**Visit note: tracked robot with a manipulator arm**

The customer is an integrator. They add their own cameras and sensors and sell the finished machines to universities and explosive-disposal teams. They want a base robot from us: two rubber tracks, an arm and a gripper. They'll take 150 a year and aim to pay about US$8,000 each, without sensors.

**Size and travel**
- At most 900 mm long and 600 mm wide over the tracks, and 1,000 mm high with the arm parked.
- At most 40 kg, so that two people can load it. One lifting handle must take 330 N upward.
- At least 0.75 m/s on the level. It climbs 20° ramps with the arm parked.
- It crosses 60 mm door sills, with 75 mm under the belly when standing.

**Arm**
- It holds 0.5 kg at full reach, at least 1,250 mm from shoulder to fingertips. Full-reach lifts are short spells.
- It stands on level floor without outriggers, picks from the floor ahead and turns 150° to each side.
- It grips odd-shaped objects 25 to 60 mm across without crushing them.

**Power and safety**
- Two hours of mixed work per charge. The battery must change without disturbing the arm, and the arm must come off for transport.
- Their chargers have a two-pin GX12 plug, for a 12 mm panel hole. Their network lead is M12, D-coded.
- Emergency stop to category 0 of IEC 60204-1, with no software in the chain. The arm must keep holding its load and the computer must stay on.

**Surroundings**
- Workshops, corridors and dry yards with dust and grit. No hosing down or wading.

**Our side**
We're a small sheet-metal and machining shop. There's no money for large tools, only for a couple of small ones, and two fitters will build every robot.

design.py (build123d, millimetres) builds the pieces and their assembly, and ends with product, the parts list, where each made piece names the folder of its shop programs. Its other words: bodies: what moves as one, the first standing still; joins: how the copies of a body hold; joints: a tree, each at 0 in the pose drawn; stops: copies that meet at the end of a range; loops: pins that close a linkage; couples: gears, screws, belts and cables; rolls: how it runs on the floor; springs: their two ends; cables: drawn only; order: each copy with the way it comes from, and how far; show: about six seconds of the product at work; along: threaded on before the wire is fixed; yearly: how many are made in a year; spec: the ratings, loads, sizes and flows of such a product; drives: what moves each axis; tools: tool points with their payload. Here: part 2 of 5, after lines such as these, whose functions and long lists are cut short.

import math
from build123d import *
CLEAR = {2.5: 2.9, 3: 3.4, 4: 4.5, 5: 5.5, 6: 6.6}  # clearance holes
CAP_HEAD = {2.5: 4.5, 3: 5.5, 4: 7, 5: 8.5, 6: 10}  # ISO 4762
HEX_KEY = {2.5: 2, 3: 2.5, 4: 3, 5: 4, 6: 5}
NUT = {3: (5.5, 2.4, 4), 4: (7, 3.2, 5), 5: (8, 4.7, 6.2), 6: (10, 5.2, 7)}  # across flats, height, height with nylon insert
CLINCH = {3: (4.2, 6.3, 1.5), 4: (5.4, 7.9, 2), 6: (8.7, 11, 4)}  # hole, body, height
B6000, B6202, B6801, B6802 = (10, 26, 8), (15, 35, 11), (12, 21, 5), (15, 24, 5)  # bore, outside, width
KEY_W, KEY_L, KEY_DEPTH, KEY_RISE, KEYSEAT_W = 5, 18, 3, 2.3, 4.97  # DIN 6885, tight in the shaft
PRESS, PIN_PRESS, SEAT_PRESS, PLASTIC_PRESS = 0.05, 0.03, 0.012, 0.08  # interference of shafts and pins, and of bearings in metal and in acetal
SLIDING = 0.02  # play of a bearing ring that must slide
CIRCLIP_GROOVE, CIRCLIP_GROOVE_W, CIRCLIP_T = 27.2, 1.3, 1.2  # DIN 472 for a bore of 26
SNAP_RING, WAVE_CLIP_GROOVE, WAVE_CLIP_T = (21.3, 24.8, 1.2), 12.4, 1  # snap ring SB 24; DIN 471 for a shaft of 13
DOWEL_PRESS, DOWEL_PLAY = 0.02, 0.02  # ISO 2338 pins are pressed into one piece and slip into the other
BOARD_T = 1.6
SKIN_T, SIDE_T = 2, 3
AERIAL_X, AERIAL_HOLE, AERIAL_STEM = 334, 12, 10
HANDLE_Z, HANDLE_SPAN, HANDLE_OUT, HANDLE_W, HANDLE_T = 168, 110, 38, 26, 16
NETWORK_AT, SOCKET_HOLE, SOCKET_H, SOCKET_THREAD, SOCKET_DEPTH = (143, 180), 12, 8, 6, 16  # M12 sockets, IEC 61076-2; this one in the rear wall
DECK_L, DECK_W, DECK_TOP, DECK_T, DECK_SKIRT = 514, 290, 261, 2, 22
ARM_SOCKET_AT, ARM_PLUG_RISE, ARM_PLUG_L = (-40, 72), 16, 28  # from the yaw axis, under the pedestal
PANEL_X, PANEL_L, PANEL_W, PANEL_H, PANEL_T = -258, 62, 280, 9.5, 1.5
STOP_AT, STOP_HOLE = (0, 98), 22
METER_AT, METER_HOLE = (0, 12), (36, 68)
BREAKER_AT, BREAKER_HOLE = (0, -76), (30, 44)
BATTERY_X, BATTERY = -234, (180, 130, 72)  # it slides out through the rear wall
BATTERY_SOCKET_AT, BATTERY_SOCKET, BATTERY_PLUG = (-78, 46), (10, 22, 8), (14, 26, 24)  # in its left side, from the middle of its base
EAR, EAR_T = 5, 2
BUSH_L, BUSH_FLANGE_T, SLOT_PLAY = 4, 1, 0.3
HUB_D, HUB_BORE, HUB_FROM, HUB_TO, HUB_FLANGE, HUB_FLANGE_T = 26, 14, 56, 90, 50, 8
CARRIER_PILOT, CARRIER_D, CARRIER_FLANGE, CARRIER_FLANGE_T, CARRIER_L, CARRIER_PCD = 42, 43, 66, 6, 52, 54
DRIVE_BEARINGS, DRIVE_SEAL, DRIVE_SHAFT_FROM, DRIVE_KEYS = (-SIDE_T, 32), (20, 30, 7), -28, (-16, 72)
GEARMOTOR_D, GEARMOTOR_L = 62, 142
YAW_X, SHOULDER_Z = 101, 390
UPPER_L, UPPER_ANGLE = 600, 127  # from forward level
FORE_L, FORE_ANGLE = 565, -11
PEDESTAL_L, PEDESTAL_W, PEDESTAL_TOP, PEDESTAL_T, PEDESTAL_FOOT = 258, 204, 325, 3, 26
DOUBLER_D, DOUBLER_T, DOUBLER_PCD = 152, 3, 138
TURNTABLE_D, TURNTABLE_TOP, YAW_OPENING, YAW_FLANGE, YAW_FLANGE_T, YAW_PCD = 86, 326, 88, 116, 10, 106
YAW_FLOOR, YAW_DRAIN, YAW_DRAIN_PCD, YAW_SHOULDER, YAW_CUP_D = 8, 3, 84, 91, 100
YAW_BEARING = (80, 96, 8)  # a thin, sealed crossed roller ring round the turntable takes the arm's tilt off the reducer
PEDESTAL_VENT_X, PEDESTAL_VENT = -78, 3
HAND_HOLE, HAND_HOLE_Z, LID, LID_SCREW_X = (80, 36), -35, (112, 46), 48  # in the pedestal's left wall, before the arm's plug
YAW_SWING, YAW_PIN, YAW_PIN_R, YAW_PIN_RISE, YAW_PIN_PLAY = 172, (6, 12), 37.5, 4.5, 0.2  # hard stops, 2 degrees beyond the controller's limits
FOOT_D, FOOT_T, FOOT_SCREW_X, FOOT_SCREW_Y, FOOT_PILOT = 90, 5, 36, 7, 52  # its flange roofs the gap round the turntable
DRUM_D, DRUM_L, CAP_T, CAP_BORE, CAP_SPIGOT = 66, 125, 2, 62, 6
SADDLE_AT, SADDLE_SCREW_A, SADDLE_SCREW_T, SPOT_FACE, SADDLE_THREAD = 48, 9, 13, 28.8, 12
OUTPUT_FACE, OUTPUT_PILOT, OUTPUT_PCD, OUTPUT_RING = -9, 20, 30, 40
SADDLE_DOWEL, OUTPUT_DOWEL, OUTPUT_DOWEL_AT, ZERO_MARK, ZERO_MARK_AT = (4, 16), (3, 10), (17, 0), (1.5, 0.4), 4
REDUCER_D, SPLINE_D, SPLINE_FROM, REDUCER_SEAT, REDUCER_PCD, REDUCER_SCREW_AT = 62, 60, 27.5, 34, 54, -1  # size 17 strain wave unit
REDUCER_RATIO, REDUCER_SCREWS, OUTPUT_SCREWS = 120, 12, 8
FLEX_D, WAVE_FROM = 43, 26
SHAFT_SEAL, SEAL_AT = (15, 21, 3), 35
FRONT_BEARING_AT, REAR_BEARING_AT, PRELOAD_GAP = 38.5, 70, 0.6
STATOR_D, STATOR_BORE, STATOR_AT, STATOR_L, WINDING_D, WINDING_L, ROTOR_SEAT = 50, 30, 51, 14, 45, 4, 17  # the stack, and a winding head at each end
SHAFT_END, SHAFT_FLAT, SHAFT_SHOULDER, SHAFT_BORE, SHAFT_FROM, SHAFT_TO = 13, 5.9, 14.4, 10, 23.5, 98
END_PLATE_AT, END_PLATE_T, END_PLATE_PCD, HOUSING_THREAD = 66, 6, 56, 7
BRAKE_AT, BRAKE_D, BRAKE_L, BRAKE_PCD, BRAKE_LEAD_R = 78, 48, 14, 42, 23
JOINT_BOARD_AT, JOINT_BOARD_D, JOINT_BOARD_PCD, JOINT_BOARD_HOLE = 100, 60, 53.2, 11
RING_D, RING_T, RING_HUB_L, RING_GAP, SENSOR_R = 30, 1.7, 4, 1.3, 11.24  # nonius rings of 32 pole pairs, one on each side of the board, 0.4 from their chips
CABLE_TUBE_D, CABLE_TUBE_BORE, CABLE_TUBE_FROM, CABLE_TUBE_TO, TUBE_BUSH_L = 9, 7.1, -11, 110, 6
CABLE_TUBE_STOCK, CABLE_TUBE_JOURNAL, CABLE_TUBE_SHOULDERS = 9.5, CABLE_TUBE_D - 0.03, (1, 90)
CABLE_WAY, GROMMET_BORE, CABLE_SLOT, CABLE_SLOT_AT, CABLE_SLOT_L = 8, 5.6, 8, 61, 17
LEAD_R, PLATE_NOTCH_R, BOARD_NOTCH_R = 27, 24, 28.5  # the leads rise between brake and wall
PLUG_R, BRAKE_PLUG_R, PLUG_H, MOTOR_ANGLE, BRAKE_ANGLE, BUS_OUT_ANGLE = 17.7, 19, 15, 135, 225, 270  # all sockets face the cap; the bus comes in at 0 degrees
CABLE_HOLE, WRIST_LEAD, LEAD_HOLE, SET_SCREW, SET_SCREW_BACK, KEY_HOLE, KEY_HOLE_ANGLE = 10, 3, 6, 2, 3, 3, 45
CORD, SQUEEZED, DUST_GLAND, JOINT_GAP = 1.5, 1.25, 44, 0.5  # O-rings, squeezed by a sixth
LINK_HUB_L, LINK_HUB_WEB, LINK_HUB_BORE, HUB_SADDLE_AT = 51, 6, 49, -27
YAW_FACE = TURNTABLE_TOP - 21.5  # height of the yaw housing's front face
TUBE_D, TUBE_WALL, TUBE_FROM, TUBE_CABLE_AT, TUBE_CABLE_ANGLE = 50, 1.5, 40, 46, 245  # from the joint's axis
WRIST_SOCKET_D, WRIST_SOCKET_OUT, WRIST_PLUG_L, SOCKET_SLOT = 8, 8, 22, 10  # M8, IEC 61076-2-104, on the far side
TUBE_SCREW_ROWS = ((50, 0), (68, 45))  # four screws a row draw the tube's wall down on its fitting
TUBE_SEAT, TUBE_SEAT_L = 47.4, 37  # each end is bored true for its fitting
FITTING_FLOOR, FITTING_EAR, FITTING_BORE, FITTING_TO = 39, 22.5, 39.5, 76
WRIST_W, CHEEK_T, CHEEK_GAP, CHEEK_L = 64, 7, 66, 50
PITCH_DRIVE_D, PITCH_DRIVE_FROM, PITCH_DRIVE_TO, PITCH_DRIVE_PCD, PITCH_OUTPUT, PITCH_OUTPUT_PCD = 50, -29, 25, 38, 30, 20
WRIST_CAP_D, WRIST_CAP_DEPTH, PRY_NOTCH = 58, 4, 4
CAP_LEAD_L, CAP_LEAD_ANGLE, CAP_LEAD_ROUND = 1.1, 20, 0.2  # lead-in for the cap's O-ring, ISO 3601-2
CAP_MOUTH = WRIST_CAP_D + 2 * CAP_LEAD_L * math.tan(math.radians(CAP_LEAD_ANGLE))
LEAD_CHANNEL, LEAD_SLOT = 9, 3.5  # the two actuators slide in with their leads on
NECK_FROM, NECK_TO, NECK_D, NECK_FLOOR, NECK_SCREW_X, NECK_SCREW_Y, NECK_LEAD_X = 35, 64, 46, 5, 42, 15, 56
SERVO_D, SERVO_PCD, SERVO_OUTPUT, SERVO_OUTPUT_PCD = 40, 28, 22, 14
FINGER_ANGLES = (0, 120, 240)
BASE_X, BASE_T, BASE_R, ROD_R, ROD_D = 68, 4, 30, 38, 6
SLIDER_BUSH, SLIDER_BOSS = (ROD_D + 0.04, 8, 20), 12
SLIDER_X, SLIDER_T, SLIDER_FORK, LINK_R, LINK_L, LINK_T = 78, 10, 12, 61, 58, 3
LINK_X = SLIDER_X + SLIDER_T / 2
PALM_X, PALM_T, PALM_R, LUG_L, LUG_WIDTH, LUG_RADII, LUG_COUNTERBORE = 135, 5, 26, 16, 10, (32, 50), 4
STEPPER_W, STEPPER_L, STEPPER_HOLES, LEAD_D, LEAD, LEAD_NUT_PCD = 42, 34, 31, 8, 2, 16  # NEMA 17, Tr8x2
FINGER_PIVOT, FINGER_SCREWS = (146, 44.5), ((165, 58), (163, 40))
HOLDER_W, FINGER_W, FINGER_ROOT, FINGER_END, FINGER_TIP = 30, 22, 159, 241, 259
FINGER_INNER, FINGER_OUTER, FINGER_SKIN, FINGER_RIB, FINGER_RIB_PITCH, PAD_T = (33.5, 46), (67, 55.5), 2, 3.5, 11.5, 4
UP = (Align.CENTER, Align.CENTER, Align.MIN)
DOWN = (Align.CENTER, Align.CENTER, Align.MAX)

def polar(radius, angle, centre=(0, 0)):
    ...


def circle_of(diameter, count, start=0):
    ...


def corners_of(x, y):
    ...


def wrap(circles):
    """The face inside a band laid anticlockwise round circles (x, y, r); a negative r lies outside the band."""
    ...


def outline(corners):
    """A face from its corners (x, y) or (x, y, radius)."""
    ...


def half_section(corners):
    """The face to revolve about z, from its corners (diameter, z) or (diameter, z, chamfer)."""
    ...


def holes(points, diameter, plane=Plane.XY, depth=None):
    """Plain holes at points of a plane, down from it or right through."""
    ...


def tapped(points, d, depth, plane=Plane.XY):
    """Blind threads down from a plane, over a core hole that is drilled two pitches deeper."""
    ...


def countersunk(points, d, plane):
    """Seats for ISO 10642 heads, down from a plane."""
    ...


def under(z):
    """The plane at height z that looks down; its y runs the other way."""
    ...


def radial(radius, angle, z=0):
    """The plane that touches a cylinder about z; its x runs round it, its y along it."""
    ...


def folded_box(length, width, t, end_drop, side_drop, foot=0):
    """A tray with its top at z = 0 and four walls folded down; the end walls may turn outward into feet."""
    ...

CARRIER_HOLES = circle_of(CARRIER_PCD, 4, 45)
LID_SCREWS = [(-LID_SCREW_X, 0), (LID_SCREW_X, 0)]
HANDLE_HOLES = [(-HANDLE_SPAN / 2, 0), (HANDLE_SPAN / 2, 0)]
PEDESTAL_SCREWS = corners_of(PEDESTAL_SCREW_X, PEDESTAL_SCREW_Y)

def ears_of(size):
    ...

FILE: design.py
KEY_FLOORS = (B6202[0] / 2 - KEY_DEPTH, HUB_BORE / 2 - KEY_DEPTH)
SLEEVE_FROM = DRIVE_BEARINGS[1] + B6202[2]


def make_drive_shaft():
    d, stub, collar, end = B6202[0] + SEAT_PRESS, B6202[0] - 0.03, (DRIVE_BEARINGS[0] + B6202[2], DRIVE_BEARINGS[1]), HUB_TO - 0.5
    with BuildPart() as shaft:
        revolve(half_section([(0, DRIVE_SHAFT_FROM), (stub, DRIVE_SHAFT_FROM, 1), (stub, DRIVE_BEARINGS[0] - 0.5), (d, DRIVE_BEARINGS[0]), (d, collar[0]), (19, collar[0], 0.3),
                              (19, collar[1], 0.3), (d, collar[1]), (d, SLEEVE_FROM - 1.5), (HUB_BORE - 0.03, SLEEVE_FROM), (HUB_BORE - 0.03, end, 0.5), (0, end)]), Axis.Z)
        tapped([(0, 0)], 6, 12, Plane.XY.offset(end))
        for z, floor in zip(DRIVE_KEYS, KEY_FLOORS):
            with BuildSketch(radial(floor, 0, z)):
                SlotOverall(KEY_L, KEYSEAT_W, rotation=90)
            extrude(amount=KEY_W, mode=Mode.SUBTRACT)
    return shaft.part


def make_seal_sleeve():  # the seal runs on it, and the hub screw clamps hub, sleeve and bearing against the shaft's collar
    with BuildPart() as sleeve:
        revolve(half_section([(HUB_BORE, SLEEVE_FROM, 0.3), (DRIVE_SEAL[0], SLEEVE_FROM, 0.8), (DRIVE_SEAL[0], HUB_FROM, 0.3), (HUB_BORE, HUB_FROM, 0.3)]), Axis.Z)
    return sleeve.part


def make_bearing_carrier():  # the bearings float 0.3 between its shoulder and the gear motor's face
    bore, seat = B6202[1] + SLIDING, DRIVE_BEARINGS[1] + B6202[2] + 0.3
    with BuildPart() as carrier:
        revolve(half_section([(bore, -SIDE_T, 0.5), (CARRIER_PILOT, -SIDE_T, 0.5), (CARRIER_PILOT, 0), (CARRIER_FLANGE, 0, 0.5), (CARRIER_FLANGE, CARRIER_FLANGE_T, 0.5),
                              (CARRIER_D, CARRIER_FLANGE_T), (CARRIER_D, CARRIER_L, 1), (DRIVE_SEAL[1], CARRIER_L, 0.5), (DRIVE_SEAL[1], seat), (bore, seat)]), Axis.Z)
        holes(CARRIER_HOLES, CLEAR[5])
    return carrier.part


# ---------------------------------------------------------------- pedestal and joints
YAW_HOLES, DOUBLER_HOLES = circle_of(YAW_PCD, 6), circle_of(DOUBLER_PCD, 4)
REDUCER_HOLES, OUTPUT_HOLES = circle_of(REDUCER_PCD, REDUCER_SCREWS, 180 / REDUCER_SCREWS), circle_of(OUTPUT_PCD, OUTPUT_SCREWS, 180 / OUTPUT_SCREWS)
END_PLATE_HOLES, BRAKE_HOLES, JOINT_BOARD_HOLES = circle_of(END_PLATE_PCD, 3, 45), circle_of(BRAKE_PCD, 3, 30), circle_of(JOINT_BOARD_PCD, 3, 60)
SADDLE_HOLES, SADDLE_DOWELS = corners_of(SADDLE_SCREW_T, SADDLE_SCREW_A), [(-SADDLE_SCREW_T, 0), (SADDLE_SCREW_T, 0)]
FOOT_HOLES = corners_of(FOOT_SCREW_X, FOOT_SCREW_Y)
YAW_DRAINS = circle_of(YAW_DRAIN_PCD, 3, 60)
SIDE_ANGLES = (90, 270)  # set screws of the caps
TUBE_HOLES = [(z, first + 90 * k) for z, first in TUBE_SCREW_ROWS for k in range(4)]
YAW_FLANGE_AT = YAW_FACE - (PEDESTAL_TOP - PEDESTAL_T - DOUBLER_T)
TURNTABLE_AT = YAW_FACE - TURNTABLE_TOP
FOOT_H = SHOULDER_Z - TURNTABLE_TOP
YAW_INLET_AT = BRAKE_AT + BRAKE_L / 2
ROTOR_BEARING_SEAT = B6802[1]  # H6, for a 6802 of clearance C3: only its inner ring is pressed; shoulder and snap ring hold the outer one
END_FLANGE_TO, BOARD_TOP = END_PLATE_AT + END_PLATE_T, JOINT_BOARD_AT + BOARD_T
RING_SCREW_AT = RING_T + RING_HUB_L / 2  # from a ring's magnetic face
KEY_HOLE_AT = BOARD_TOP + RING_GAP + RING_SCREW_AT
LID_PLANE = Plane((ARM_SOCKET_AT[0], PEDESTAL_W / 2, HAND_HOLE_Z), (-1, 0, 0), (0, 1, 0))


def make_pedestal():
    with BuildPart() as pedestal:
        folded_box(PEDESTAL_L, PEDESTAL_W, PEDESTAL_T, PEDESTAL_TOP - DECK_TOP, PEDESTAL_TOP - DECK_TOP, PEDESTAL_FOOT)
        holes([(0, 0)], YAW_OPENING)
        holes(YAW_HOLES + DOUBLER_HOLES, CLEAR[5])
        holes(PEDESTAL_SCREWS, CLEAR[6])
        holes([(PEDESTAL_VENT_X, 0)], PEDESTAL_VENT)
        with BuildSketch(LID_PLANE):
            RectangleRounded(*HAND_HOLE, 8)
        extrude(amount=-PEDESTAL_T, mode=Mode.SUBTRACT)
        holes(LID_SCREWS, CLINCH[4][0], LID_PLANE, PEDESTAL_T)
    return pedestal.part


def make_pedestal_lid():
    with BuildPart() as lid:
        with BuildSketch():
            RectangleRounded(*LID, 6)
        extrude(amount=SKIN_T)
        holes(LID_SCREWS, CLEAR[4])
    return lid.part


def make_doubler_ring():  # stiffens the pedestal's top and shuts the yaw bearing in
    with BuildPart() as ring:
        Cylinder(DOUBLER_D / 2, DOUBLER_T, align=UP)
        holes([(0, 0)], YAW_SHOULDER)
        holes(YAW_HOLES + DOUBLER_HOLES, CLEAR[5])
    return ring.part


def housing_bore():
    """From the cap to the front: seats of cap and end plate, stator, snap ring, front bearing, shaft seal and reducer."""
    seat, bearing_to = ROTOR_BEARING_SEAT, FRONT_BEARING_AT + B6802[2]
    groove_to = bearing_to + SNAP_RING[2] + 0.1
    return [(CAP_BORE, DRUM_L, 0.4), (CAP_BORE, END_PLATE_AT), (STATOR_D, END_PLATE_AT, 0.5), (STATOR_D, STATOR_AT), (WINDING_D + 2, STATOR_AT), (WINDING_D + 2, groove_to + 1),
            (seat, groove_to + 1, 0.3), (seat, groove_to), (SNAP_RING[1], groove_to), (SNAP_RING[1], bearing_to), (seat, bearing_to),
            (seat, FRONT_BEARING_AT), (SHAFT_SEAL[1], FRONT_BEARING_AT), (SHAFT_SEAL[1], SEAL_AT, 0.3),
            (FLEX_D + 3, SEAL_AT), (FLEX_D + 3, REDUCER_SEAT), (SPLINE_D, REDUCER_SEAT), (SPLINE_D, SPLINE_FROM + 0.5, 0.3), (REDUCER_D + 0.2, SPLINE_FROM + 0.5), (REDUCER_D + 0.2, 0, 0.4)]


def set_screw_holes(z):
    for angle in SIDE_ANGLES:
        holes([(0, 0)], SET_SCREW, radial(DRUM_D / 2, angle, z), 4)


def saddle_seat(z):
    """Four M4 threads and two dowel holes, spot-faced, for a tube fitting on the +x side."""
    holes(SADDLE_HOLES + SADDLE_DOWELS, 6, radial(DRUM_D / 2, 0, z), DRUM_D / 2 - SPOT_FACE)
    tapped(SADDLE_HOLES, 4, SADDLE_THREAD, radial(SPOT_FACE, 0, z))
    holes(SADDLE_DOWELS, SADDLE_DOWEL[0] + DOWEL_PLAY, radial(SPOT_FACE, 0, z), SADDLE_THREAD)


def zero_mark(angle, z):
    """Housing's and hub's marks meet with the upper arm upright and the elbow straight."""
    holes([(0, 0)], ZERO_MARK[0], radial(DRUM_D / 2, angle, z), ZERO_MARK[1])


def housing_holes():
    tapped(REDUCER_HOLES, 3, HOUSING_THREAD, under(REDUCER_SEAT))
    tapped(END_PLATE_HOLES, 3, HOUSING_THREAD, Plane.XY.offset(END_PLATE_AT))
    set_screw_holes(DRUM_L - SET_SCREW_BACK)
    holes([(0, 0)], KEY_HOLE, radial(DRUM_D / 2, KEY_HOLE_ANGLE, KEY_HOLE_AT), 4)  # for the key to the output ring's set screw


def make_joint_housing():
    with BuildPart() as housing:
        revolve(half_section([(DRUM_D, 0, 0.4), (DRUM_D, DRUM_L, 0.4)] + housing_bore()), Axis.Z)
        housing_holes()
        saddle_seat(SADDLE_AT)
        zero_mark(180, ZERO_MARK_AT)
        with BuildSketch(radial(DRUM_D / 2, 0, CABLE_SLOT_AT)):
            SlotOverall(CABLE_SLOT_L, CABLE_SLOT, rotation=90)
        extrude(amount=-9, mode=Mode.SUBTRACT)
    return housing.part


def make_yaw_housing():  # hangs in the pedestal
    seat, shoulder = YAW_BEARING[1] - SEAT_PRESS, YAW_FLANGE_AT + YAW_BEARING[2]
    with BuildPart() as housing:
        revolve(half_section([(YAW_SHOULDER, 0), (YAW_SHOULDER, shoulder), (seat, shoulder), (seat, YAW_FLANGE_AT, 0.4),
                              (YAW_FLANGE, YAW_FLANGE_AT, 0.5), (YAW_FLANGE, YAW_FLANGE_AT + YAW_FLANGE_T, 0.5), (YAW_CUP_D, YAW_FLANGE_AT + YAW_FLANGE_T),
                              (YAW_CUP_D, YAW_FLOOR, 2), (DRUM_D, YAW_FLOOR), (DRUM_D, DRUM_L, 0.4)] + housing_bore()), Axis.Z)
        housing_holes()
        holes(YAW_HOLES, 5)
        holes([(YAW_PIN_R, 0)], YAW_PIN[0] - DOWEL_PRESS, Plane.XY.offset(YAW_FLOOR), YAW_FLOOR)
        holes(YAW_DRAINS, YAW_DRAIN, Plane.XY.offset(YAW_FLOOR), YAW_FLOOR)
        holes([(0, 0)], CABLE_WAY, radial(DRUM_D / 2, 0, YAW_INLET_AT), 4)
    return housing.part


def output_seat():
    """The pilot bore, the dust ring's gland, and the skirt that covers the output bearing as a labyrinth."""
    rim = OUTPUT_FACE + SQUEEZED - JOINT_GAP
    return [(OUTPUT_PILOT, OUTPUT_FACE - LINK_HUB_WEB), (OUTPUT_PILOT, OUTPUT_FACE, 0.5), (DUST_GLAND, OUTPUT_FACE), (DUST_GLAND, rim), (REDUCER_D + 0.6, rim), (REDUCER_D + 0.6, -JOINT_GAP, 0.3)]


def output_holes():
    holes(OUTPUT_HOLES, CLEAR[5])
    holes([OUTPUT_DOWEL_AT], OUTPUT_DOWEL[0] + DOWEL_PLAY)


def make_link_hub():
    with BuildPart() as hub:
        revolve(half_section(output_seat() + [(DRUM_D, -JOINT_GAP, 0.4), (DRUM_D, -LINK_HUB_L, 0.4), (CAP_BORE, -LINK_HUB_L, 0.4), (CAP_BORE, CAP_SPIGOT + 1 - LINK_HUB_L),
                                              (LINK_HUB_BORE, CAP_SPIGOT + 1 - LINK_HUB_L, 0.5), (LINK_HUB_BORE, OUTPUT_FACE - LINK_HUB_WEB)]), Axis.Z)
        output_holes()
        saddle_seat(HUB_SADDLE_AT)
        zero_mark(0, -ZERO_MARK_AT)
        holes([(0, 0)], CABLE_WAY, radial(DRUM_D / 2, 0, HUB_SADDLE_AT), 12)
        set_screw_holes(SET_SCREW_BACK - LINK_HUB_L)
    return hub.part


def yaw_groove():
    """Its ends meet the pin in the yaw housing."""
    end = YAW_SWING - math.degrees(YAW_PIN_PLAY / YAW_PIN_R)
    with BuildSketch() as groove:
        SlotArc(Edge.make_three_point_arc(*(polar(YAW_PIN_R, a) for a in (-end, 0, end))), YAW_PIN[0] + 2 * YAW_PIN_PLAY)
    return groove.face()


def make_turntable():  # bonded into the yaw bearing as it is screwed down, so that the two bearings don't strain each other
    seat, roof = YAW_BEARING[0] - 0.06, YAW_FLANGE_AT - JOINT_GAP
    with BuildPart() as table:
        revolve(half_section(output_seat() + [(seat, -JOINT_GAP, 0.5), (seat, roof), (TURNTABLE_D, roof, 0.3), (TURNTABLE_D, TURNTABLE_AT, 0.5),
                                              (FOOT_PILOT, TURNTABLE_AT, 0.5), (FOOT_PILOT, OUTPUT_FACE - LINK_HUB_WEB)]), Axis.Z)
        output_holes()
        tapped(FOOT_HOLES, 4, 9, under(TURNTABLE_AT))
        extrude(yaw_groove(), YAW_PIN_RISE + JOINT_GAP, dir=(0, 0, -1), mode=Mode.SUBTRACT)
    return table.part


def saddle_window():
    r = CABLE_SLOT / 2
    return wrap([(0, way * (FITTING_BORE / 2 - 1 - r), r) for way in (-1, 1)])


def saddle():
    """The hollow that lies on a drum, four screw holes, two dowels that carry the torque, and the cable's window; the drum's axis is y, the piece lies below it."""
    with Locations(Rot(90, 0, 0)):
        Cylinder(DRUM_D / 2, 2 * TUBE_D, mode=Mode.SUBTRACT)
    holes(SADDLE_HOLES, CLEAR[4], Plane.XY, FITTING_FLOOR + 1)
    holes(SADDLE_DOWELS, SADDLE_DOWEL[0] - DOWEL_PRESS, Plane.XY, FITTING_FLOOR + 1)
    extrude(saddle_window(), -FITTING_FLOOR, mode=Mode.SUBTRACT)


def foot_section():
    return half_section([(0, -FITTING_EAR), (TUBE_D, -FITTING_EAR), (TUBE_D, FOOT_T - FOOT_H), (FOOT_D, FOOT_T - FOOT_H, 0.8), (FOOT_D, -FOOT_H, 0.3),
                         (FOOT_PILOT - 0.06, -FOOT_H), (FOOT_PILOT - 0.06, -FOOT_H - 2, 0.5), (FITTING_BORE, -FOOT_H - 2, 0.5), (FITTING_BORE, -FITTING_FLOOR), (0, -FITTING_FLOOR)])


def make_shoulder_foot():
    with BuildPart() as foot:
        revolve(foot_section(), Axis.Z)
        saddle()
        holes(FOOT_HOLES, CLEAR[4])
    return foot.part


def fitting_section():
    spigot = TUBE_SEAT - 0.08
    return half_section([(0, -FITTING_EAR), (TUBE_D, -FITTING_EAR), (TUBE_D, -TUBE_FROM), (spigot, -TUBE_FROM), (spigot, -FITTING_TO, 1),
                         (FITTING_BORE, -FITTING_TO, 0.5), (FITTING_BORE, -FITTING_FLOOR), (0, -FITTING_FLOOR)])


def make_tube_fitting():
    with BuildPart() as fitting:
        revolve(fitting_section(), Axis.Z)
        saddle()
        for z, angle in TUBE_HOLES:
            holes([(0, 0)], 3, radial(TUBE_D / 2, angle, -z), 6)
        holes([(0, 0)], WRIST_SOCKET_D, radial(TUBE_D / 2, TUBE_CABLE_ANGLE, -TUBE_CABLE_AT), 7)
    return fitting.part


def link_tube(length):
    """A tube along z between two joints that lie this far apart, the first at z = 0."""
    with Locations((0, 0, TUBE_FROM)):
        Cylinder(TUBE_D / 2, length - 2 * TUBE_FROM, align=UP)
    holes([(0, 0)], TUBE_D - 2 * TUBE_WALL)
    for end in (under(TUBE_FROM), Plane.XY.offset(length - TUBE_FROM)):
        holes([(0, 0)], TUBE_SEAT, end, TUBE_SEAT_L)
    for z, angle in TUBE_HOLES:
        for end in (z, length - z):
            holes([(0, 0)], CLEAR[3], radial(TUBE_D / 2, angle, end), 4)


def make_upper_arm_tube():
    with BuildPart() as tube:
        link_tube(UPPER_L)
    return tube.part


def make_forearm_tube():  # the notch in its end passes the wrist's socket
    with BuildPart() as tube:
        link_tube(FORE_L)
        with BuildSketch(radial(TUBE_D / 2, TUBE_CABLE_ANGLE, FORE_L - TUBE_FROM)):
            SlotCenterToCenter(2 * (TUBE_CABLE_AT - TUBE_FROM), SOCKET_SLOT, rotation=90)
        extrude(amount=-4, mode=Mode.SUBTRACT)
    return tube.part


def make_joint_cap():
    spigot, groove = CAP_BORE - 0.08, [way * (SET_SCREW / 2 + 0.1) - SET_SCREW_BACK for way in (1, -1)]
    with BuildPart() as cap:
        revolve(half_section([(0, CAP_T), (DRUM_D, CAP_T, 0.8), (DRUM_D, 0), (spigot, 0), (spigot, groove[0]), (DRUM_D - 8, groove[0]), (DRUM_D - 8, groove[1]),
                              (spigot, groove[1]), (spigot, -CAP_SPIGOT, 0.4), (DRUM_D - 11, -CAP_SPIGOT), (DRUM_D - 11, 0), (0, 0)]), Axis.Z)
    return cap.part

def make_rotor_shaft():  # flats drive the wave generator and the brake, and cones lead into both bearings and the seal
    d, end, shoulder, groove = B6802[0] + SEAT_PRESS, SHAFT_END - 0.03, FRONT_BEARING_AT + B6802[2], WAVE_FROM - WAVE_CLIP_T - 0.1
    with BuildPart() as shaft:
        revolve(half_section([(SHAFT_BORE, SHAFT_FROM, 0.3), (end, SHAFT_FROM, 0.4), (end, groove), (WAVE_CLIP_GROOVE, groove), (WAVE_CLIP_GROOVE, WAVE_FROM), (end, WAVE_FROM),
                              (end, REDUCER_SEAT), (SHAFT_SHOULDER, REDUCER_SEAT), (d, SEAL_AT), (d, shoulder), (ROTOR_SEAT, shoulder),
                              (ROTOR_SEAT, STATOR_AT - 3), (20, STATOR_AT - 3), (20, STATOR_AT), (ROTOR_SEAT - 0.03, STATOR_AT), (ROTOR_SEAT - 0.03, REAR_BEARING_AT, 0.3), (d, REAR_BEARING_AT),
                              (d, BRAKE_AT - 1.5), (SHAFT_SHOULDER, BRAKE_AT), (end, BRAKE_AT), (end, SHAFT_TO, 0.4), (SHAFT_BORE, SHAFT_TO, 0.3)]), Axis.Z)
        with Locations((SHAFT_FLAT, 0, REDUCER_SEAT)):
            Box(2, SHAFT_END, REDUCER_SEAT, align=(Align.MIN, Align.CENTER, Align.MAX), mode=Mode.SUBTRACT)
        with Locations((SHAFT_FLAT, 0, BRAKE_AT)):
            Box(2, SHAFT_END, SHAFT_TO, align=(Align.MIN, Align.CENTER, Align.MIN), mode=Mode.SUBTRACT)
    return shaft.part


def cable_notch(radius, angle):
    """Open from a round end at this radius to the rim."""
    return wrap([(*polar(r, angle), CABLE_WAY / 2) for r in (radius, DRUM_D / 2)])


def make_end_plate():  # its rim guides the rotor into the stator; the rear bearing slides in it against a wave washer
    rim, bore, floor, seat = CAP_BORE - 0.06, B6802[1] + SLIDING, REAR_BEARING_AT - 0.5, REAR_BEARING_AT + B6802[2] + PRELOAD_GAP
    with BuildPart() as plate:
        revolve(half_section([(WINDING_D + 2, END_PLATE_AT), (rim, END_PLATE_AT, 0.6), (rim, END_FLANGE_TO, 0.3), (BRAKE_D, END_FLANGE_TO), (BRAKE_D, BRAKE_AT, 0.3),
                              (19.5, BRAKE_AT), (19.5, seat), (bore, seat), (bore, floor, 0.3), (WINDING_D + 2, floor)]), Axis.Z)
        holes(END_PLATE_HOLES, CLEAR[3])
        holes(BRAKE_HOLES + JOINT_BOARD_HOLES, 2.5)
        for angle in (0, MOTOR_ANGLE):
            extrude(cable_notch(PLATE_NOTCH_R, angle), END_FLANGE_TO + 0.3, mode=Mode.SUBTRACT)
    return plate.part


def make_cable_tube():  # turns with the output and carries its encoder ring; both ends are turned, and a bush in the rotor shaft steadies the rear one
    (front, rear), journal = CABLE_TUBE_SHOULDERS, CABLE_TUBE_JOURNAL
    with BuildPart() as tube:
        revolve(half_section([(CABLE_TUBE_BORE, CABLE_TUBE_FROM), (journal, CABLE_TUBE_FROM, 0.4), (journal, front), (CABLE_TUBE_STOCK, front),
                              (CABLE_TUBE_STOCK, rear), (journal, rear), (journal, CABLE_TUBE_TO, 0.4), (CABLE_TUBE_BORE, CABLE_TUBE_TO)]), Axis.Z)
    return tube.part


def make_joint_board():
    with BuildPart() as board:
        Cylinder(JOINT_BOARD_D / 2, BOARD_T, align=UP)
        holes([(0, 0)], JOINT_BOARD_HOLE)
        holes(JOINT_BOARD_HOLES, 2.7)
        for angle in (0, MOTOR_ANGLE, BRAKE_ANGLE):
            extrude(cable_notch(BOARD_NOTCH_R, angle), BOARD_T, mode=Mode.SUBTRACT)
    return board.part


# ---------------------------------------------------------------- wrist and gripper
PITCH_DRIVE_HOLES, PITCH_OUTPUT_HOLES = circle_of(PITCH_DRIVE_PCD, 4, 45), circle_of(PITCH_OUTPUT_PCD, 4, 45)
NECK_HOLES = [(NECK_SCREW_X, -NECK_SCREW_Y), (NECK_SCREW_X, NECK_SCREW_Y)]
SERVO_HOLES, SERVO_OUTPUT_HOLES = circle_of(SERVO_PCD, 4), circle_of(SERVO_OUTPUT_PCD, 4, 45)
ROD_HOLES = [polar(ROD_R, 90 + a) for a in FINGER_ANGLES]
STEPPER_SCREWS, LEAD_NUT_HOLES = corners_of(STEPPER_HOLES / 2, STEPPER_HOLES / 2), circle_of(LEAD_NUT_PCD, 4)
LEAD_NUT_X = SLIDER_X + SLIDER_T - 3.5
HOLDER_LINK = (LINK_X + LINK_L, LINK_R)


def make_wrist_housing():
    side, stub, journal = WRIST_W / 2, CHEEK_GAP / 2, B6801[0] - SLIDING
    with BuildPart() as housing:
        revolve(half_section([(PITCH_DRIVE_D + 0.2, -side, 0.5), (DRUM_D, -side, 0.5), (DRUM_D, side, 0.5), (14.5, side), (14.5, stub), (journal, stub),
                              (journal, stub + B6801[2], 0.4), (0, stub + B6801[2]), (0, PITCH_DRIVE_TO), (PITCH_DRIVE_D + 0.2, PITCH_DRIVE_TO)]), Axis.Z)
        holes(PITCH_DRIVE_HOLES, CLEAR[3])
        holes(PITCH_DRIVE_HOLES, 6, Plane.XY.offset(side), 3.5)
        saddle_seat(0)
        holes([(0, 0)], CABLE_HOLE, radial(DRUM_D / 2, 0), 12)
        holes([(PITCH_DRIVE_D / 2, 0)], LEAD_CHANNEL, under(-side), side)
    return housing.part


def cheek_outline():
    r, half = DRUM_D / 2, NECK_D / 2
    return wrap([(0, 0, r), (41, -half - 20, -20), (CHEEK_L - 2, 2 - half, 2), (CHEEK_L - 2, half - 2, 2), (41, half + 20, -20)])


def make_drive_cheek():
    with BuildPart() as cheek:
        extrude(cheek_outline(), CHEEK_T)
        holes([(0, 0)], WRIST_CAP_D, Plane.XY.offset(CHEEK_T), WRIST_CAP_DEPTH)
        with Locations((0, 0, CHEEK_T)):
            Cone(WRIST_CAP_D / 2, CAP_MOUTH / 2, CAP_LEAD_L, align=DOWN, mode=Mode.SUBTRACT)
        fillet(cheek.faces().filter_by(GeomType.CONE).edges().filter_by(GeomType.CIRCLE), CAP_LEAD_ROUND)
        holes([(-WRIST_CAP_D / 2, 0)], PRY_NOTCH, Plane.XY.offset(CHEEK_T), 1.5)  # to lever the cap out
        holes([(0, 0)], 10)
        holes(PITCH_OUTPUT_HOLES, CLEAR[3])
        countersunk(NECK_HOLES, 4, Plane.XY.offset(CHEEK_T))
    return cheek.part


def make_bearing_cheek():
    with BuildPart() as cheek:
        extrude(cheek_outline(), CHEEK_T)
        holes([(0, 0)], B6801[1] - SEAT_PRESS, under(0), B6801[2])
        holes([(0, 0)], B6801[1] - 3, under(0), B6801[2] + 0.5)
        countersunk(NECK_HOLES, 4, Plane.XY.offset(CHEEK_T))
    return cheek.part


def make_wrist_cap():  # an O-ring in its groove holds it
    rim, floor, recess = WRIST_CAP_D - 0.1, WRIST_CAP_D - 2 * SQUEEZED, WRIST_CAP_D - 7
    with BuildPart() as cap:
        revolve(half_section([(0, 0), (rim, 0, 0.2), (rim, -1), (floor, -1), (floor, -3), (rim, -3), (rim, -WRIST_CAP_DEPTH, 0.3), (recess, -WRIST_CAP_DEPTH), (recess, -1.8), (0, -1.8)]), Axis.Z)
    return cap.part


def lead_slot():
    return wrap([(x, 0, LEAD_SLOT / 2) for x in (SERVO_D / 2 - LEAD_SLOT / 2, NECK_D / 2 + LEAD_SLOT / 2)])


def make_wrist_neck():  # its z runs along the hand
    with BuildPart() as neck:
        with BuildSketch(Plane.XY.offset(NECK_FROM)):
            RectangleRounded(CHEEK_GAP, NECK_D, 3)
        extrude(amount=CHEEK_L - NECK_FROM)
        with Locations((0, 0, CHEEK_L)):
            Cylinder(NECK_D / 2 - 0.5, NECK_TO - CHEEK_L, align=UP)
        holes([(0, 0)], SERVO_D + 0.2, Plane.XY.offset(NECK_TO), NECK_TO - NECK_FROM - NECK_FLOOR)
        holes(SERVO_HOLES, CLEAR[3])
        for angle in (0, 180):
            tapped([(y, x) for x, y in NECK_HOLES], 4, 9, radial(CHEEK_GAP / 2, angle))
        holes([(0, 0)], LEAD_HOLE, radial(NECK_D / 2, 0, NECK_LEAD_X), 5)
        extrude(Pos(0, 0, NECK_LEAD_X) * lead_slot(), NECK_TO - NECK_LEAD_X, mode=Mode.SUBTRACT)
    return neck.part


def make_gripper_base():
    lobes = [lobe for a in FINGER_ANGLES for lobe in ((*polar(ROD_R + 2, 90 + a), 10), (*polar(BASE_R - 12, 150 + a), 14))]
    with BuildPart() as base:
        extrude(wrap(lobes), BASE_T)
        holes(SERVO_OUTPUT_HOLES + ROD_HOLES, CLEAR[3])
        holes([(0, 0)], 6)
    return base.part


def make_guide_rod():
    start = BASE_X + BASE_T
    with BuildPart() as rod:
        revolve(half_section([(0, start), (ROD_D, start, 0.3), (ROD_D, PALM_X, 0.3), (0, PALM_X)]), Axis.Z)
        for plane in (under(start), Plane.XY.offset(PALM_X)):
            tapped([(0, 0)], 3, 7, plane)
    return rod.part


def make_gripper_palm():  # its z runs along the hand
    inner, outer = LUG_RADII
    with BuildPart() as palm:
        with BuildSketch() as plan:
            Circle(PALM_R)
            with PolarLocations(outer / 2, len(FINGER_ANGLES), 90):
                Rectangle(outer, LUG_WIDTH)
            fillet([v for e in plan.edges().filter_by(GeomType.LINE) for v in e.vertices() if Vector(v).length < inner], 4.5)
        extrude(amount=PALM_T)
        with PolarLocations((inner + outer) / 2, len(FINGER_ANGLES), 90):
            Box(outer - inner, LUG_WIDTH, LUG_L, align=UP)
        holes(STEPPER_SCREWS + ROD_HOLES, CLEAR[3])
        holes(ROD_HOLES, 6, Plane.XY.offset(LUG_L), LUG_COUNTERBORE)
        for angle in FINGER_ANGLES:
            holes([(-FINGER_PIVOT[1], FINGER_PIVOT[0] - PALM_X)], 3.1, radial(LUG_WIDTH / 2, 180 + angle), LUG_WIDTH)
    return palm.part


def make_gripper_slider():  # its z runs along the hand
    arm = [(0, 11), (LINK_R - 9, SLIDER_FORK / 2), (LINK_R + 5, SLIDER_FORK / 2)]
    with BuildPart() as slider:
        with BuildSketch():
            Circle(15)
            with PolarLocations(0, len(FINGER_ANGLES), 90):
                Polygon(*[(r, -y) for r, y in arm], *arm[::-1], align=None)
            with PolarLocations(LINK_R + 2, len(FINGER_ANGLES), 90):
                Rectangle(16, LINK_T + 0.6, mode=Mode.SUBTRACT)
        extrude(amount=SLIDER_T)
        with Locations(*ROD_HOLES):
            Cylinder(SLIDER_BOSS / 2, SLIDER_BUSH[2], align=UP)
        holes(ROD_HOLES, SLIDER_BUSH[1] + 0.4)  # the bushes are bonded in on a jig with three rods
        holes([(0, 0)], 10.5)
        holes([(0, 0)], 22.6, Plane.XY.offset(SLIDER_T), SLIDER_X + SLIDER_T - LEAD_NUT_X)
        holes(LEAD_NUT_HOLES, 2.3)
        for angle in FINGER_ANGLES:
            holes([(-LINK_R, SLIDER_T / 2)], 3.3, radial(SLIDER_FORK / 2, 180 + angle), SLIDER_FORK)
    return slider.part


def make_finger_link():
    with BuildPart() as link:
        with BuildSketch():
            with Locations((0, 0), (LINK_L, 0)):
                Circle(4)
            with Locations((LINK_L / 2, 0)):
                Rectangle(LINK_L, 5)
        extrude(amount=LINK_T)
        holes([(0, 0), (LINK_L, 0)], 3.1)
    return link.part


def make_finger_holder():
    with BuildPart() as holder:
        extrude(outline([(141, 28, 4), (169, 30, 1), (173, 67, 2), (163, 73, 6), (144, 77, 4), (128, 61, 6), (132, 40, 10)]), HOLDER_W / 2, both=True)
        for x, r, width in (((120, FINGER_ROOT - 3), (20, LUG_RADII[1] + 4), LUG_WIDTH + 0.6), ((120, HOLDER_LINK[0] + 7), (50, LINK_R + 8), LINK_T + 0.6),
                            ((FINGER_ROOT - 0.2, 190), (20, FINGER_OUTER[0] + 0.5), FINGER_W + 0.4)):
            with Locations((x[0], r[0])):
                Box(x[1] - x[0], r[1] - r[0], width, align=(Align.MIN, Align.MIN, Align.CENTER), mode=Mode.SUBTRACT)
        holes([FINGER_PIVOT, HOLDER_LINK, *FINGER_SCREWS], 3.3)
    return holder.part


def finger_edge(edge, x, shift=0):
    """The point at x on the finger's inner or outer edge."""
    return x, edge[0] + (edge[1] - edge[0]) * (x - FINGER_ROOT) / (FINGER_END - FINGER_ROOT) + shift


def make_finger():
    """Two skins and slanted ribs: pressed on its inner face, it curls round the work."""
    draft, lean = 0.5, 0.12
    with BuildPart() as finger:
        extrude(outline([finger_edge(e, x) for e, x in ((FINGER_INNER, FINGER_ROOT), (FINGER_INNER, FINGER_END), (FINGER_OUTER, FINGER_END), (FINGER_OUTER, FINGER_ROOT))]),
                FINGER_W / 2, both=True, taper=draft)
        for k in range(6):
            end = FINGER_ROOT + 20 + k * FINGER_RIB_PITCH
            start = end + FINGER_RIB - FINGER_RIB_PITCH if k else FINGER_ROOT + 8
            slant = lean * (finger_edge(FINGER_OUTER, start)[1] - finger_edge(FINGER_INNER, start)[1])
            window = outline([finger_edge(FINGER_INNER, start, FINGER_SKIN), finger_edge(FINGER_INNER, end, FINGER_SKIN),
                              finger_edge(FINGER_OUTER, end + slant, -FINGER_SKIN), finger_edge(FINGER_OUTER, start + slant, -FINGER_SKIN)])
            extrude(window, FINGER_W / 2, both=True, taper=-draft, mode=Mode.SUBTRACT)
        core = [(FINGER_ROOT + FINGER_SKIN, 44), (FINGER_ROOT + 7, 44), (FINGER_ROOT + 8, 54), (FINGER_ROOT + FINGER_SKIN, 54)]
        extrude(outline(core), FINGER_W / 2, both=True, taper=-draft, mode=Mode.SUBTRACT)
        holes([*FINGER_SCREWS, (FINGER_ROOT + 4, FINGER_OUTER[0] - 4)], 3.2)
    return finger.part


def make_finger_pad():
    start = FINGER_ROOT + 13
    with BuildPart() as pad:
        extrude(outline([finger_edge(FINGER_INNER, start), finger_edge(FINGER_INNER, start, -PAD_T), (*finger_edge(FINGER_INNER, FINGER_TIP, -PAD_T), 1),
                         (*finger_edge(FINGER_INNER, FINGER_TIP), 1), (FINGER_END + 5, FINGER_OUTER[1] + 1, 3), (FINGER_END, FINGER_OUTER[1]), (FINGER_END, FINGER_INNER[1])]),
                FINGER_W / 2, both=True)
    return pad.part


# ---------------------------------------------------------------- bought parts
def hex_socket(across, top, depth):
    extrude(Pos(0, 0, top) * outline(circle_of(across / math.cos(math.pi / 6), 6)), -depth, mode=Mode.SUBTRACT)


def make_cap_screw(d, length):
    with BuildPart() as screw:
        revolve(half_section([(0, -length), (d, -length, 0.12 * d), (d, 0), (CAP_HEAD[d], 0), (CAP_HEAD[d], d, 0.08 * d), (0, d)]), Axis.Z)
        hex_socket(HEX_KEY[d], d, 0.55 * d)
    return screw.part


def make_button_screw(d, length):
    with BuildPart() as screw:
        revolve(half_section([(0, -length), (d, -length, 0.12 * d), (d, 0), (1.9 * d, 0), (1.9 * d, 0.1 * d), (1.5 * d, 0.38 * d), (0.85 * d, 0.55 * d), (0, 0.55 * d)]), Axis.Z)
        hex_socket(0.6 * d, 0.55 * d, 0.35 * d)
    return screw.part


def make_flat_screw(d, length):
    with BuildPart() as screw:
        revolve(half_section([(0, -length), (d, -length, 0.1 * d), (d, -0.62 * d), (2.24 * d, 0), (0, 0)]), Axis.Z)
        hex_socket(0.6 * d, 0, 0.44 * d)
    return screw.part


def make_set_screw(d, length):
    with BuildPart() as screw:
        revolve(half_section([(0, -length), (d, -length, 0.12 * d), (d, 0), (0, 0)]), Axis.Z)
        hex_socket(d / 2, 0, d / 2)
    return screw.part


def make_hex_bolt(d, length):
    with BuildPart() as bolt:
        revolve(half_section([(0, -length), (d, -length, 0.1 * d), (d, 0), (0, 0)]), Axis.Z)
        extrude(outline(circle_of(NUT[d][0] / math.cos(math.pi / 6), 6)), 4)
    return bolt.part


def make_tapping_screw():
    with BuildPart() as screw:
        revolve(half_section([(0, -9.5), (0.6, -9.5), (2.9, -7.2), (2.9, 0), (5.5, 0), (5.5, 2.4, 1), (0, 2.4)]), Axis.Z)
    return screw.part


def make_nut(d, across, height, insert=0):
    with BuildPart() as nut:
        extrude(outline(circle_of(across / math.cos(math.pi / 6), 6)), height)
        if insert:
            Cylinder(across / 2 - 0.3, insert, align=UP)
        holes([(0, 0)], d)
    return nut.part


def make_ring(bore, outside, width):
    with BuildPart() as ring:
        revolve(half_section([(bore, 0), (outside, 0), (outside, width), (bore, width)]), Axis.Z)
    return ring.part


def make_inner_ring(size):
    bore, outside, width = size
    rim, raceway, near, far = bore + 0.32 * (outside - bore), bore + 0.25 * (outside - bore), 0.38 * width, 0.62 * width
    with BuildPart() as ring:
        revolve(half_section([(bore, 0), (rim, 0), (rim, near), (raceway, near), (raceway, far), (rim, far), (rim, width), (bore, width)]), Axis.Z)
    return ring.part


def make_outer_ring(size):
    bore, outside, width = size
    inside, balls, shield = bore + 0.32 * (outside - bore) + 0.1, bore + 0.25 * (outside - bore) + 0.1, outside - 0.3 * (outside - bore)
    near, far = 0.38 * width + 0.03, 0.62 * width - 0.03
    with BuildPart() as ring:
        revolve(half_section([(inside, 0.3), (shield, 0.3), (shield, 0), (outside, 0), (outside, width), (shield, width), (shield, width - 0.3), (inside, width - 0.3),
                              (inside, far), (balls, far), (balls, near), (inside, near)]), Axis.Z)
    return ring.part


def make_clinch_nut(d):
    shank, body, height = CLINCH[d]
    with BuildPart() as nut:
        revolve(half_section([(d, -0.9), (shank, -0.9), (shank, 0), (body, 0), (body, height), (d, height)]), Axis.Z)
    return nut.part


def make_flanged_bush(bore, outside, flange):
    with BuildPart() as bush:
        revolve(half_section([(bore, 0), (flange, 0), (flange, BUSH_FLANGE_T), (outside, BUSH_FLANGE_T), (outside, BUSH_L), (bore, BUSH_L)]), Axis.Z)
    return bush.part


def make_roller_ring(outer):
    bore, outside, width = YAW_BEARING
    race, edge = (bore + outside) / 2 + 0.1 * outer, outside if outer else bore
    with BuildPart() as ring:
        revolve(half_section([(edge, 0), (race, 0), (race, width / 2 - 1.2), (race - 2.4, width / 2), (race, width / 2 + 1.2), (race, width), (edge, width)]), Axis.Z)
    return ring.part


def make_board_spacer(d, length):
    with BuildPart() as spacer:
        extrude(outline(circle_of(CAP_HEAD[d], 6)), length)
        Cylinder(d / 2, 6, align=DOWN)
        holes([(0, 0)], d, Plane.XY.offset(length), 6)
    return spacer.part


def make_dowel(d, length):
    with BuildPart() as dowel:
        revolve(half_section([(0, 0), (d, 0, 0.1 * d), (d, length, 0.1 * d), (0, length)]), Axis.Z)
    return dowel.part


def make_key():
    with BuildPart() as key:
        with BuildSketch():
            SlotOverall(KEY_L, KEY_W, rotation=90)
        extrude(amount=KEY_W)
    return key.part


def make_o_ring(bore):
    with BuildPart() as ring:
        Torus((bore + CORD) / 2, CORD / 2)
    return ring.part


def make_circlip():
    eyes = [polar(CIRCLIP_GROOVE / 2 - 3, angle) for angle in (-21, 21)]
    with BuildPart() as clip:
        with BuildSketch():
            Circle(CIRCLIP_GROOVE / 2)
            with Locations((0.6, 0)):
                Circle(CIRCLIP_GROOVE / 2 - 2.4, mode=Mode.SUBTRACT)
            with Locations(*eyes):
                Circle(2.4)
            Rectangle(CIRCLIP_GROOVE, 4, align=(Align.MIN, Align.CENTER), mode=Mode.SUBTRACT)
        extrude(amount=CIRCLIP_T)
        holes(eyes, 2)
    return clip.part


def make_wave_clip():
    r = WAVE_CLIP_GROOVE / 2
    eyes = [polar(r + 1.8, angle) for angle in (-17, 17)]
    with BuildPart() as clip:
        with BuildSketch():
            with Locations((-0.4, 0)):
                Circle(r + 1.6)
            with Locations(*eyes):
                Circle(1.6)
            Circle(r, mode=Mode.SUBTRACT)
            Rectangle(2 * r, 1, align=(Align.MIN, Align.CENTER), mode=Mode.SUBTRACT)
        extrude(amount=WAVE_CLIP_T)
        holes(eyes, 1.7)
    return clip.part


def make_snap_ring():
    bore, outside, width = SNAP_RING
    with BuildPart() as ring:
        revolve(half_section([(bore, 0), (outside, 0), (outside, width), (bore, width)]), Axis.Z, 340)
    return ring.part


def make_handle():
    half, leg = HANDLE_SPAN / 2 + HANDLE_T / 2, HANDLE_SPAN / 2 - HANDLE_T / 2
    with BuildPart() as handle:
        extrude(Plane.XZ * outline([(half, 0), (half, HANDLE_OUT, 14), (-half, HANDLE_OUT, 14), (-half, 0), (-leg, 0), (-leg, HANDLE_OUT - 11, 8), (leg, HANDLE_OUT - 11, 8), (leg, 0)]),
                HANDLE_W / 2, both=True)
        fillet([e for e in handle.edges() if abs(e.center().Y) > HANDLE_W / 2 - 0.01 and e.center().Z > 0.01], 3)
        holes(HANDLE_HOLES, 6, under(0), 14)
    return handle.part


def make_aerial():
    with BuildPart() as aerial:
        revolve(half_section([(0, 3), (22, 3, 1), (22, 0), (AERIAL_HOLE, 0), (AERIAL_HOLE, -AERIAL_STEM), (0, -AERIAL_STEM)]), Axis.Z)
    return aerial.part


def make_plug(hole, length):
    with BuildPart() as plug:
        revolve(half_section([(0, 0.6), (hole + 2.4, 0.6, 0.4), (hole + 2.4, 0), (hole + 0.4, 0), (hole + 0.4, -length, 0.4), (0, -length)]), Axis.Z)
    return plug.part


def make_slot_grommet():
    with BuildPart() as grommet:
        with BuildSketch():
            SlotOverall(CABLE_SLOT_L + 0.1, CABLE_SLOT + 0.1, rotation=90)
            SlotOverall(CABLE_SLOT_L - 2, CABLE_SLOT - 2, rotation=90, mode=Mode.SUBTRACT)
        extrude(amount=1.7)
    return grommet.part


def make_grommet(hole, bore, length):
    with BuildPart() as grommet:
        revolve(half_section([(bore, 1), (hole + 2, 1, 0.4), (hole + 2, 0), (hole + 0.1, 0), (hole + 0.1, -length, 0.3), (bore, -length)]), Axis.Z)
    return grommet.part


def make_stop_button():
    with BuildPart() as button:
        revolve(half_section([(0, 27), (20, 26), (31, 23), (33, 20), (33, 14), (20, 12), (20, 6), (28, 6, 1), (28, 0), (STOP_HOLE, 0), (STOP_HOLE, -12), (20, -12), (20, -40), (0, -40)]), Axis.Z)
    return button.part


def make_round_control(hole, height):
    with BuildPart() as control:
        revolve(half_section([(0, height), (hole - 3, height, 0.5), (hole - 3, 2), (hole + 3, 2, 0.8), (hole + 3, 0), (hole, 0), (hole, -10), (hole - 2, -10), (hole - 2, -20), (0, -20)]), Axis.Z)
    return control.part


def make_round_socket():
    with BuildPart() as socket:
        revolve(half_section([(0, SOCKET_H), (15, SOCKET_H, 0.5), (15, 2), (17, 2, 0.5), (17, 0), (SOCKET_HOLE, 0), (SOCKET_HOLE, -10), (10, -10), (10, -SOCKET_DEPTH), (0, -SOCKET_DEPTH)]), Axis.Z)
        holes([(0, 0)], SOCKET_HOLE, Plane.XY.offset(SOCKET_H), SOCKET_THREAD + 1)
    return socket.part


def make_arm_plug():
    """Angled; the lead leaves along x."""
    top = ARM_PLUG_RISE + 7
    with BuildPart() as plug:
        revolve(half_section([(0, -SOCKET_THREAD), (SOCKET_HOLE, -SOCKET_THREAD, 0.5), (SOCKET_HOLE, 0), (16, 0, 0.5), (16, 8, 0.5), (14, 8), (14, top, 2), (0, top)]), Axis.Z)
        with Locations(Pos(0, 0, ARM_PLUG_RISE) * Rot(0, 90, 0)):
            Cylinder(5.5, ARM_PLUG_L, align=UP)
    return plug.part


def make_wrist_socket():
    """Its collar stands on the tube fitting at z = 0."""
    with BuildPart() as socket:
        revolve(half_section([(0, WRIST_SOCKET_OUT), (9.4, WRIST_SOCKET_OUT, 0.3), (9.4, 0), (WRIST_SOCKET_D + PIN_PRESS, 0), (WRIST_SOCKET_D + PIN_PRESS, -6, 0.4), (0, -6)]), Axis.Z)
        holes([(0, 0)], WRIST_SOCKET_D, Plane.XY.offset(WRIST_SOCKET_OUT), SOCKET_THREAD + 1)
    return socket.part


def make_wrist_plug():
    with BuildPart() as plug:
        revolve(half_section([(0, -SOCKET_THREAD), (WRIST_SOCKET_D, -SOCKET_THREAD, 0.4), (WRIST_SOCKET_D, 0), (10, 0, 0.4), (10, 7, 0.4), (8, 7), (8, 15), (5, WRIST_PLUG_L), (0, WRIST_PLUG_L)]), Axis.Z)
    return plug.part


def snap_in_body(size, depth, bezel):
    """A case that hangs in a panel's cut-out by its bezel and two barbs."""
    Box(size[0] - 0.4, size[1] - 0.4, depth, align=DOWN)
    Box(size[0] + 5, size[1] + 6, bezel, align=UP)
    edge = size[1] / 2
    extrude(Plane.YZ * outline([(edge + 0.5, -PANEL_T), (edge - 0.3, -8), (0.3 - edge, -8), (-edge - 0.5, -PANEL_T)]), 5, both=True)


def make_battery_meter():
    with BuildPart() as meter:
        snap_in_body(METER_HOLE, 20, 3)
        with Locations((0, 0, 3)):
            Box(METER_HOLE[0] - 6, METER_HOLE[1] - 10, 0.8, align=DOWN, mode=Mode.SUBTRACT)
    return meter.part


def make_main_breaker():
    x, y = BREAKER_HOLE[0] / 2 - 1, BREAKER_HOLE[1] / 2 - 4
    with BuildPart() as breaker:
        snap_in_body(BREAKER_HOLE, 36, 7)
        extrude(Plane.YZ * outline([(-y, 7), (y, 7), (y, 9), (0, 10), (-y, 14)]), x, both=True)
        with Locations(*[(k * (x - 1), way * (y + 4), 7) for k in (-1, 0, 1) for way in (-1, 1)]):  # guard fins
            Box(4, 6, 6, align=UP)
    return breaker.part


def battery_socket():
    return Plane((BATTERY_SOCKET_AT[0], BATTERY[1] / 2, BATTERY_SOCKET_AT[1]), (-1, 0, 0), (0, 1, 0))


def make_battery():
    with BuildPart() as battery:
        Box(*BATTERY, align=UP)
        fillet(battery.edges(), 3)
        with Locations(battery_socket()):
            Box(*BATTERY_SOCKET, align=DOWN, mode=Mode.SUBTRACT)
    return battery.part


def make_battery_plug():
    with BuildPart() as plug:
        Box(*BATTERY_PLUG, align=UP)
        fillet(plug.edges().filter_by(Axis.Z), 2)
        Box(*BATTERY_SOCKET, align=DOWN)
    return plug.part


def make_boxed_unit(size):
    with BuildPart() as unit:
        Box(*size, align=UP)
        fillet(unit.edges().filter_by(Axis.Z), 2)
        with Locations(*ears_of(size)):
            Box(2 * EAR, 2 * EAR, EAR_T, align=UP)
        holes(ears_of(size), CLEAR[3])
    return unit.part


def make_gearmotor_case():
    """Planetary gearbox, brushless motor, then brake and encoder; its face is at z = 0."""
    with BuildPart() as case:
        revolve(half_section([(30, 0), (GEARMOTOR_D, 0, 1), (GEARMOTOR_D, -55), (57, -55), (57, -115), (48, -115), (48, -GEARMOTOR_L, 2), (0, -GEARMOTOR_L),
                              (0, -28), (24.1, -28), (24.1, -0.5), (30, -0.5)]), Axis.Z)
        holes(CARRIER_HOLES, 5, Plane.XY, 13)
    return case.part


def make_gearmotor_output():
    with BuildPart() as output:
        revolve(half_section([(B6202[0], -0.6, 0.5), (24, -0.6), (24, -27.9), (B6202[0], -27.9)]), Axis.Z)
        Box(B6202[0] / 2 + KEY_RISE, KEY_W, 60, align=(Align.MIN, Align.CENTER, Align.CENTER), mode=Mode.SUBTRACT)
    return output.part


def make_output_bearing_inner():
    with BuildPart() as ring:
        revolve(half_section([(CABLE_TUBE_D + 0.05, OUTPUT_FACE - 3, 0.5), (OUTPUT_PILOT - 0.04, OUTPUT_FACE - 3, 0.4), (OUTPUT_PILOT - 0.04, OUTPUT_FACE), (OUTPUT_RING, OUTPUT_FACE), (OUTPUT_RING, -6),
                              (OUTPUT_RING + 4, -4), (OUTPUT_RING, -2), (OUTPUT_RING, 1), (CABLE_TUBE_D + 0.05, 1)]), Axis.Z)
        holes(OUTPUT_HOLES, 5)
        holes([OUTPUT_DOWEL_AT], OUTPUT_DOWEL[0], under(OUTPUT_FACE), OUTPUT_DOWEL[1] / 2)
    return ring.part


def make_output_bearing_outer():
    race = OUTPUT_RING + 0.1
    with BuildPart() as ring:
        revolve(half_section([(race, OUTPUT_FACE + SQUEEZED), (REDUCER_D, OUTPUT_FACE + SQUEEZED, 0.5), (REDUCER_D, SPLINE_FROM, 0.5), (FLEX_D + 3, SPLINE_FROM), (FLEX_D + 3, 1), (race, 1),
                              (race, -2), (race + 4, -4), (race, -6)]), Axis.Z)
        holes(REDUCER_HOLES, CLEAR[3])
        holes(REDUCER_HOLES, 6, Plane.XY.offset(REDUCER_SCREW_AT), 10)
    return ring.part


def make_circular_spline():
    with BuildPart() as spline:
        revolve(half_section([(FLEX_D + 0.2, SPLINE_FROM), (SPLINE_D - 0.03, SPLINE_FROM), (SPLINE_D - 0.03, REDUCER_SEAT, 0.3), (FLEX_D + 0.2, REDUCER_SEAT)]), Axis.Z)
        holes(REDUCER_HOLES, CLEAR[3])
    return spline.part


def make_flexspline():
    with BuildPart() as cup:
        revolve(half_section([(12, 1), (25, 1), (25, 3), (FLEX_D, 3), (FLEX_D, REDUCER_SEAT), (FLEX_D - 1.2, REDUCER_SEAT), (FLEX_D - 1.2, 3.6), (25, 3.6), (25, 5), (12, 5)]), Axis.Z)
    return cup.part


def flatted_bore(height):
    with Locations((SHAFT_FLAT, 0)):
        Box(1.5, 8, height, align=(Align.MIN, Align.CENTER, Align.MIN))


def make_wave_generator():
    width = REDUCER_SEAT - WAVE_FROM
    with BuildPart() as wave:
        revolve(half_section([(SHAFT_END, 0), (22, 0), (22, 1.5), (FLEX_D - 1.3, 1.5), (FLEX_D - 1.3, width), (SHAFT_END, width)]), Axis.Z)
        flatted_bore(width)
    return wave.part


def make_stator():
    head = STATOR_BORE + 1
    with BuildPart() as stator:
        revolve(half_section([(STATOR_BORE, 0), (head, 0), (head, -WINDING_L), (WINDING_D, -WINDING_L, 1), (WINDING_D, 0), (STATOR_D - 0.04, 0), (STATOR_D - 0.04, STATOR_L),
                              (WINDING_D, STATOR_L), (WINDING_D, STATOR_L + WINDING_L, 1), (head, STATOR_L + WINDING_L), (head, STATOR_L), (STATOR_BORE, STATOR_L)]), Axis.Z)
    return stator.part


def make_encoder_ring(bore, hub):
    """Its magnetic face is at z = 0; the hub's set screw lies along x."""
    with BuildPart() as ring:
        revolve(half_section([(bore, 0), (RING_D, 0), (RING_D, RING_T), (hub, RING_T), (hub, RING_T + RING_HUB_L), (bore, RING_T + RING_HUB_L)]), Axis.Z)
        holes([(0, 0)], SET_SCREW, radial(hub / 2, 0, RING_SCREW_AT), hub / 2)
    return ring.part


def make_brake_body():
    with BuildPart() as body:
        revolve(half_section([(36.2, 0), (BRAKE_D, 0), (BRAKE_D, BRAKE_L), (19, BRAKE_L), (19, 4), (36.2, 4)]), Axis.Z)
        holes(BRAKE_HOLES, CLEAR[2.5])
        holes(BRAKE_HOLES, 4.8, Plane.XY.offset(BRAKE_L), 3)
    return body.part


def make_brake_disc():
    with BuildPart() as disc:
        revolve(half_section([(SHAFT_END, 0), (18, 0), (18, 0.6), (36, 0.6), (36, 3.9), (18, 3.9), (18, BRAKE_L + 1), (SHAFT_END, BRAKE_L + 1)]), Axis.Z)
        flatted_bore(BRAKE_L + 1)
    return disc.part

def make_pitch_drive_case():
    with BuildPart() as case:
        revolve(half_section([(PITCH_OUTPUT + 0.1, PITCH_DRIVE_FROM), (PITCH_DRIVE_D, PITCH_DRIVE_FROM, 0.5), (PITCH_DRIVE_D, PITCH_DRIVE_TO, 0.5), (0, PITCH_DRIVE_TO),
                              (0, PITCH_DRIVE_FROM + 6), (PITCH_OUTPUT + 0.1, PITCH_DRIVE_FROM + 6)]), Axis.Z)
        holes(PITCH_DRIVE_HOLES, 3, Plane.XY.offset(PITCH_DRIVE_TO), 8)
    return case.part
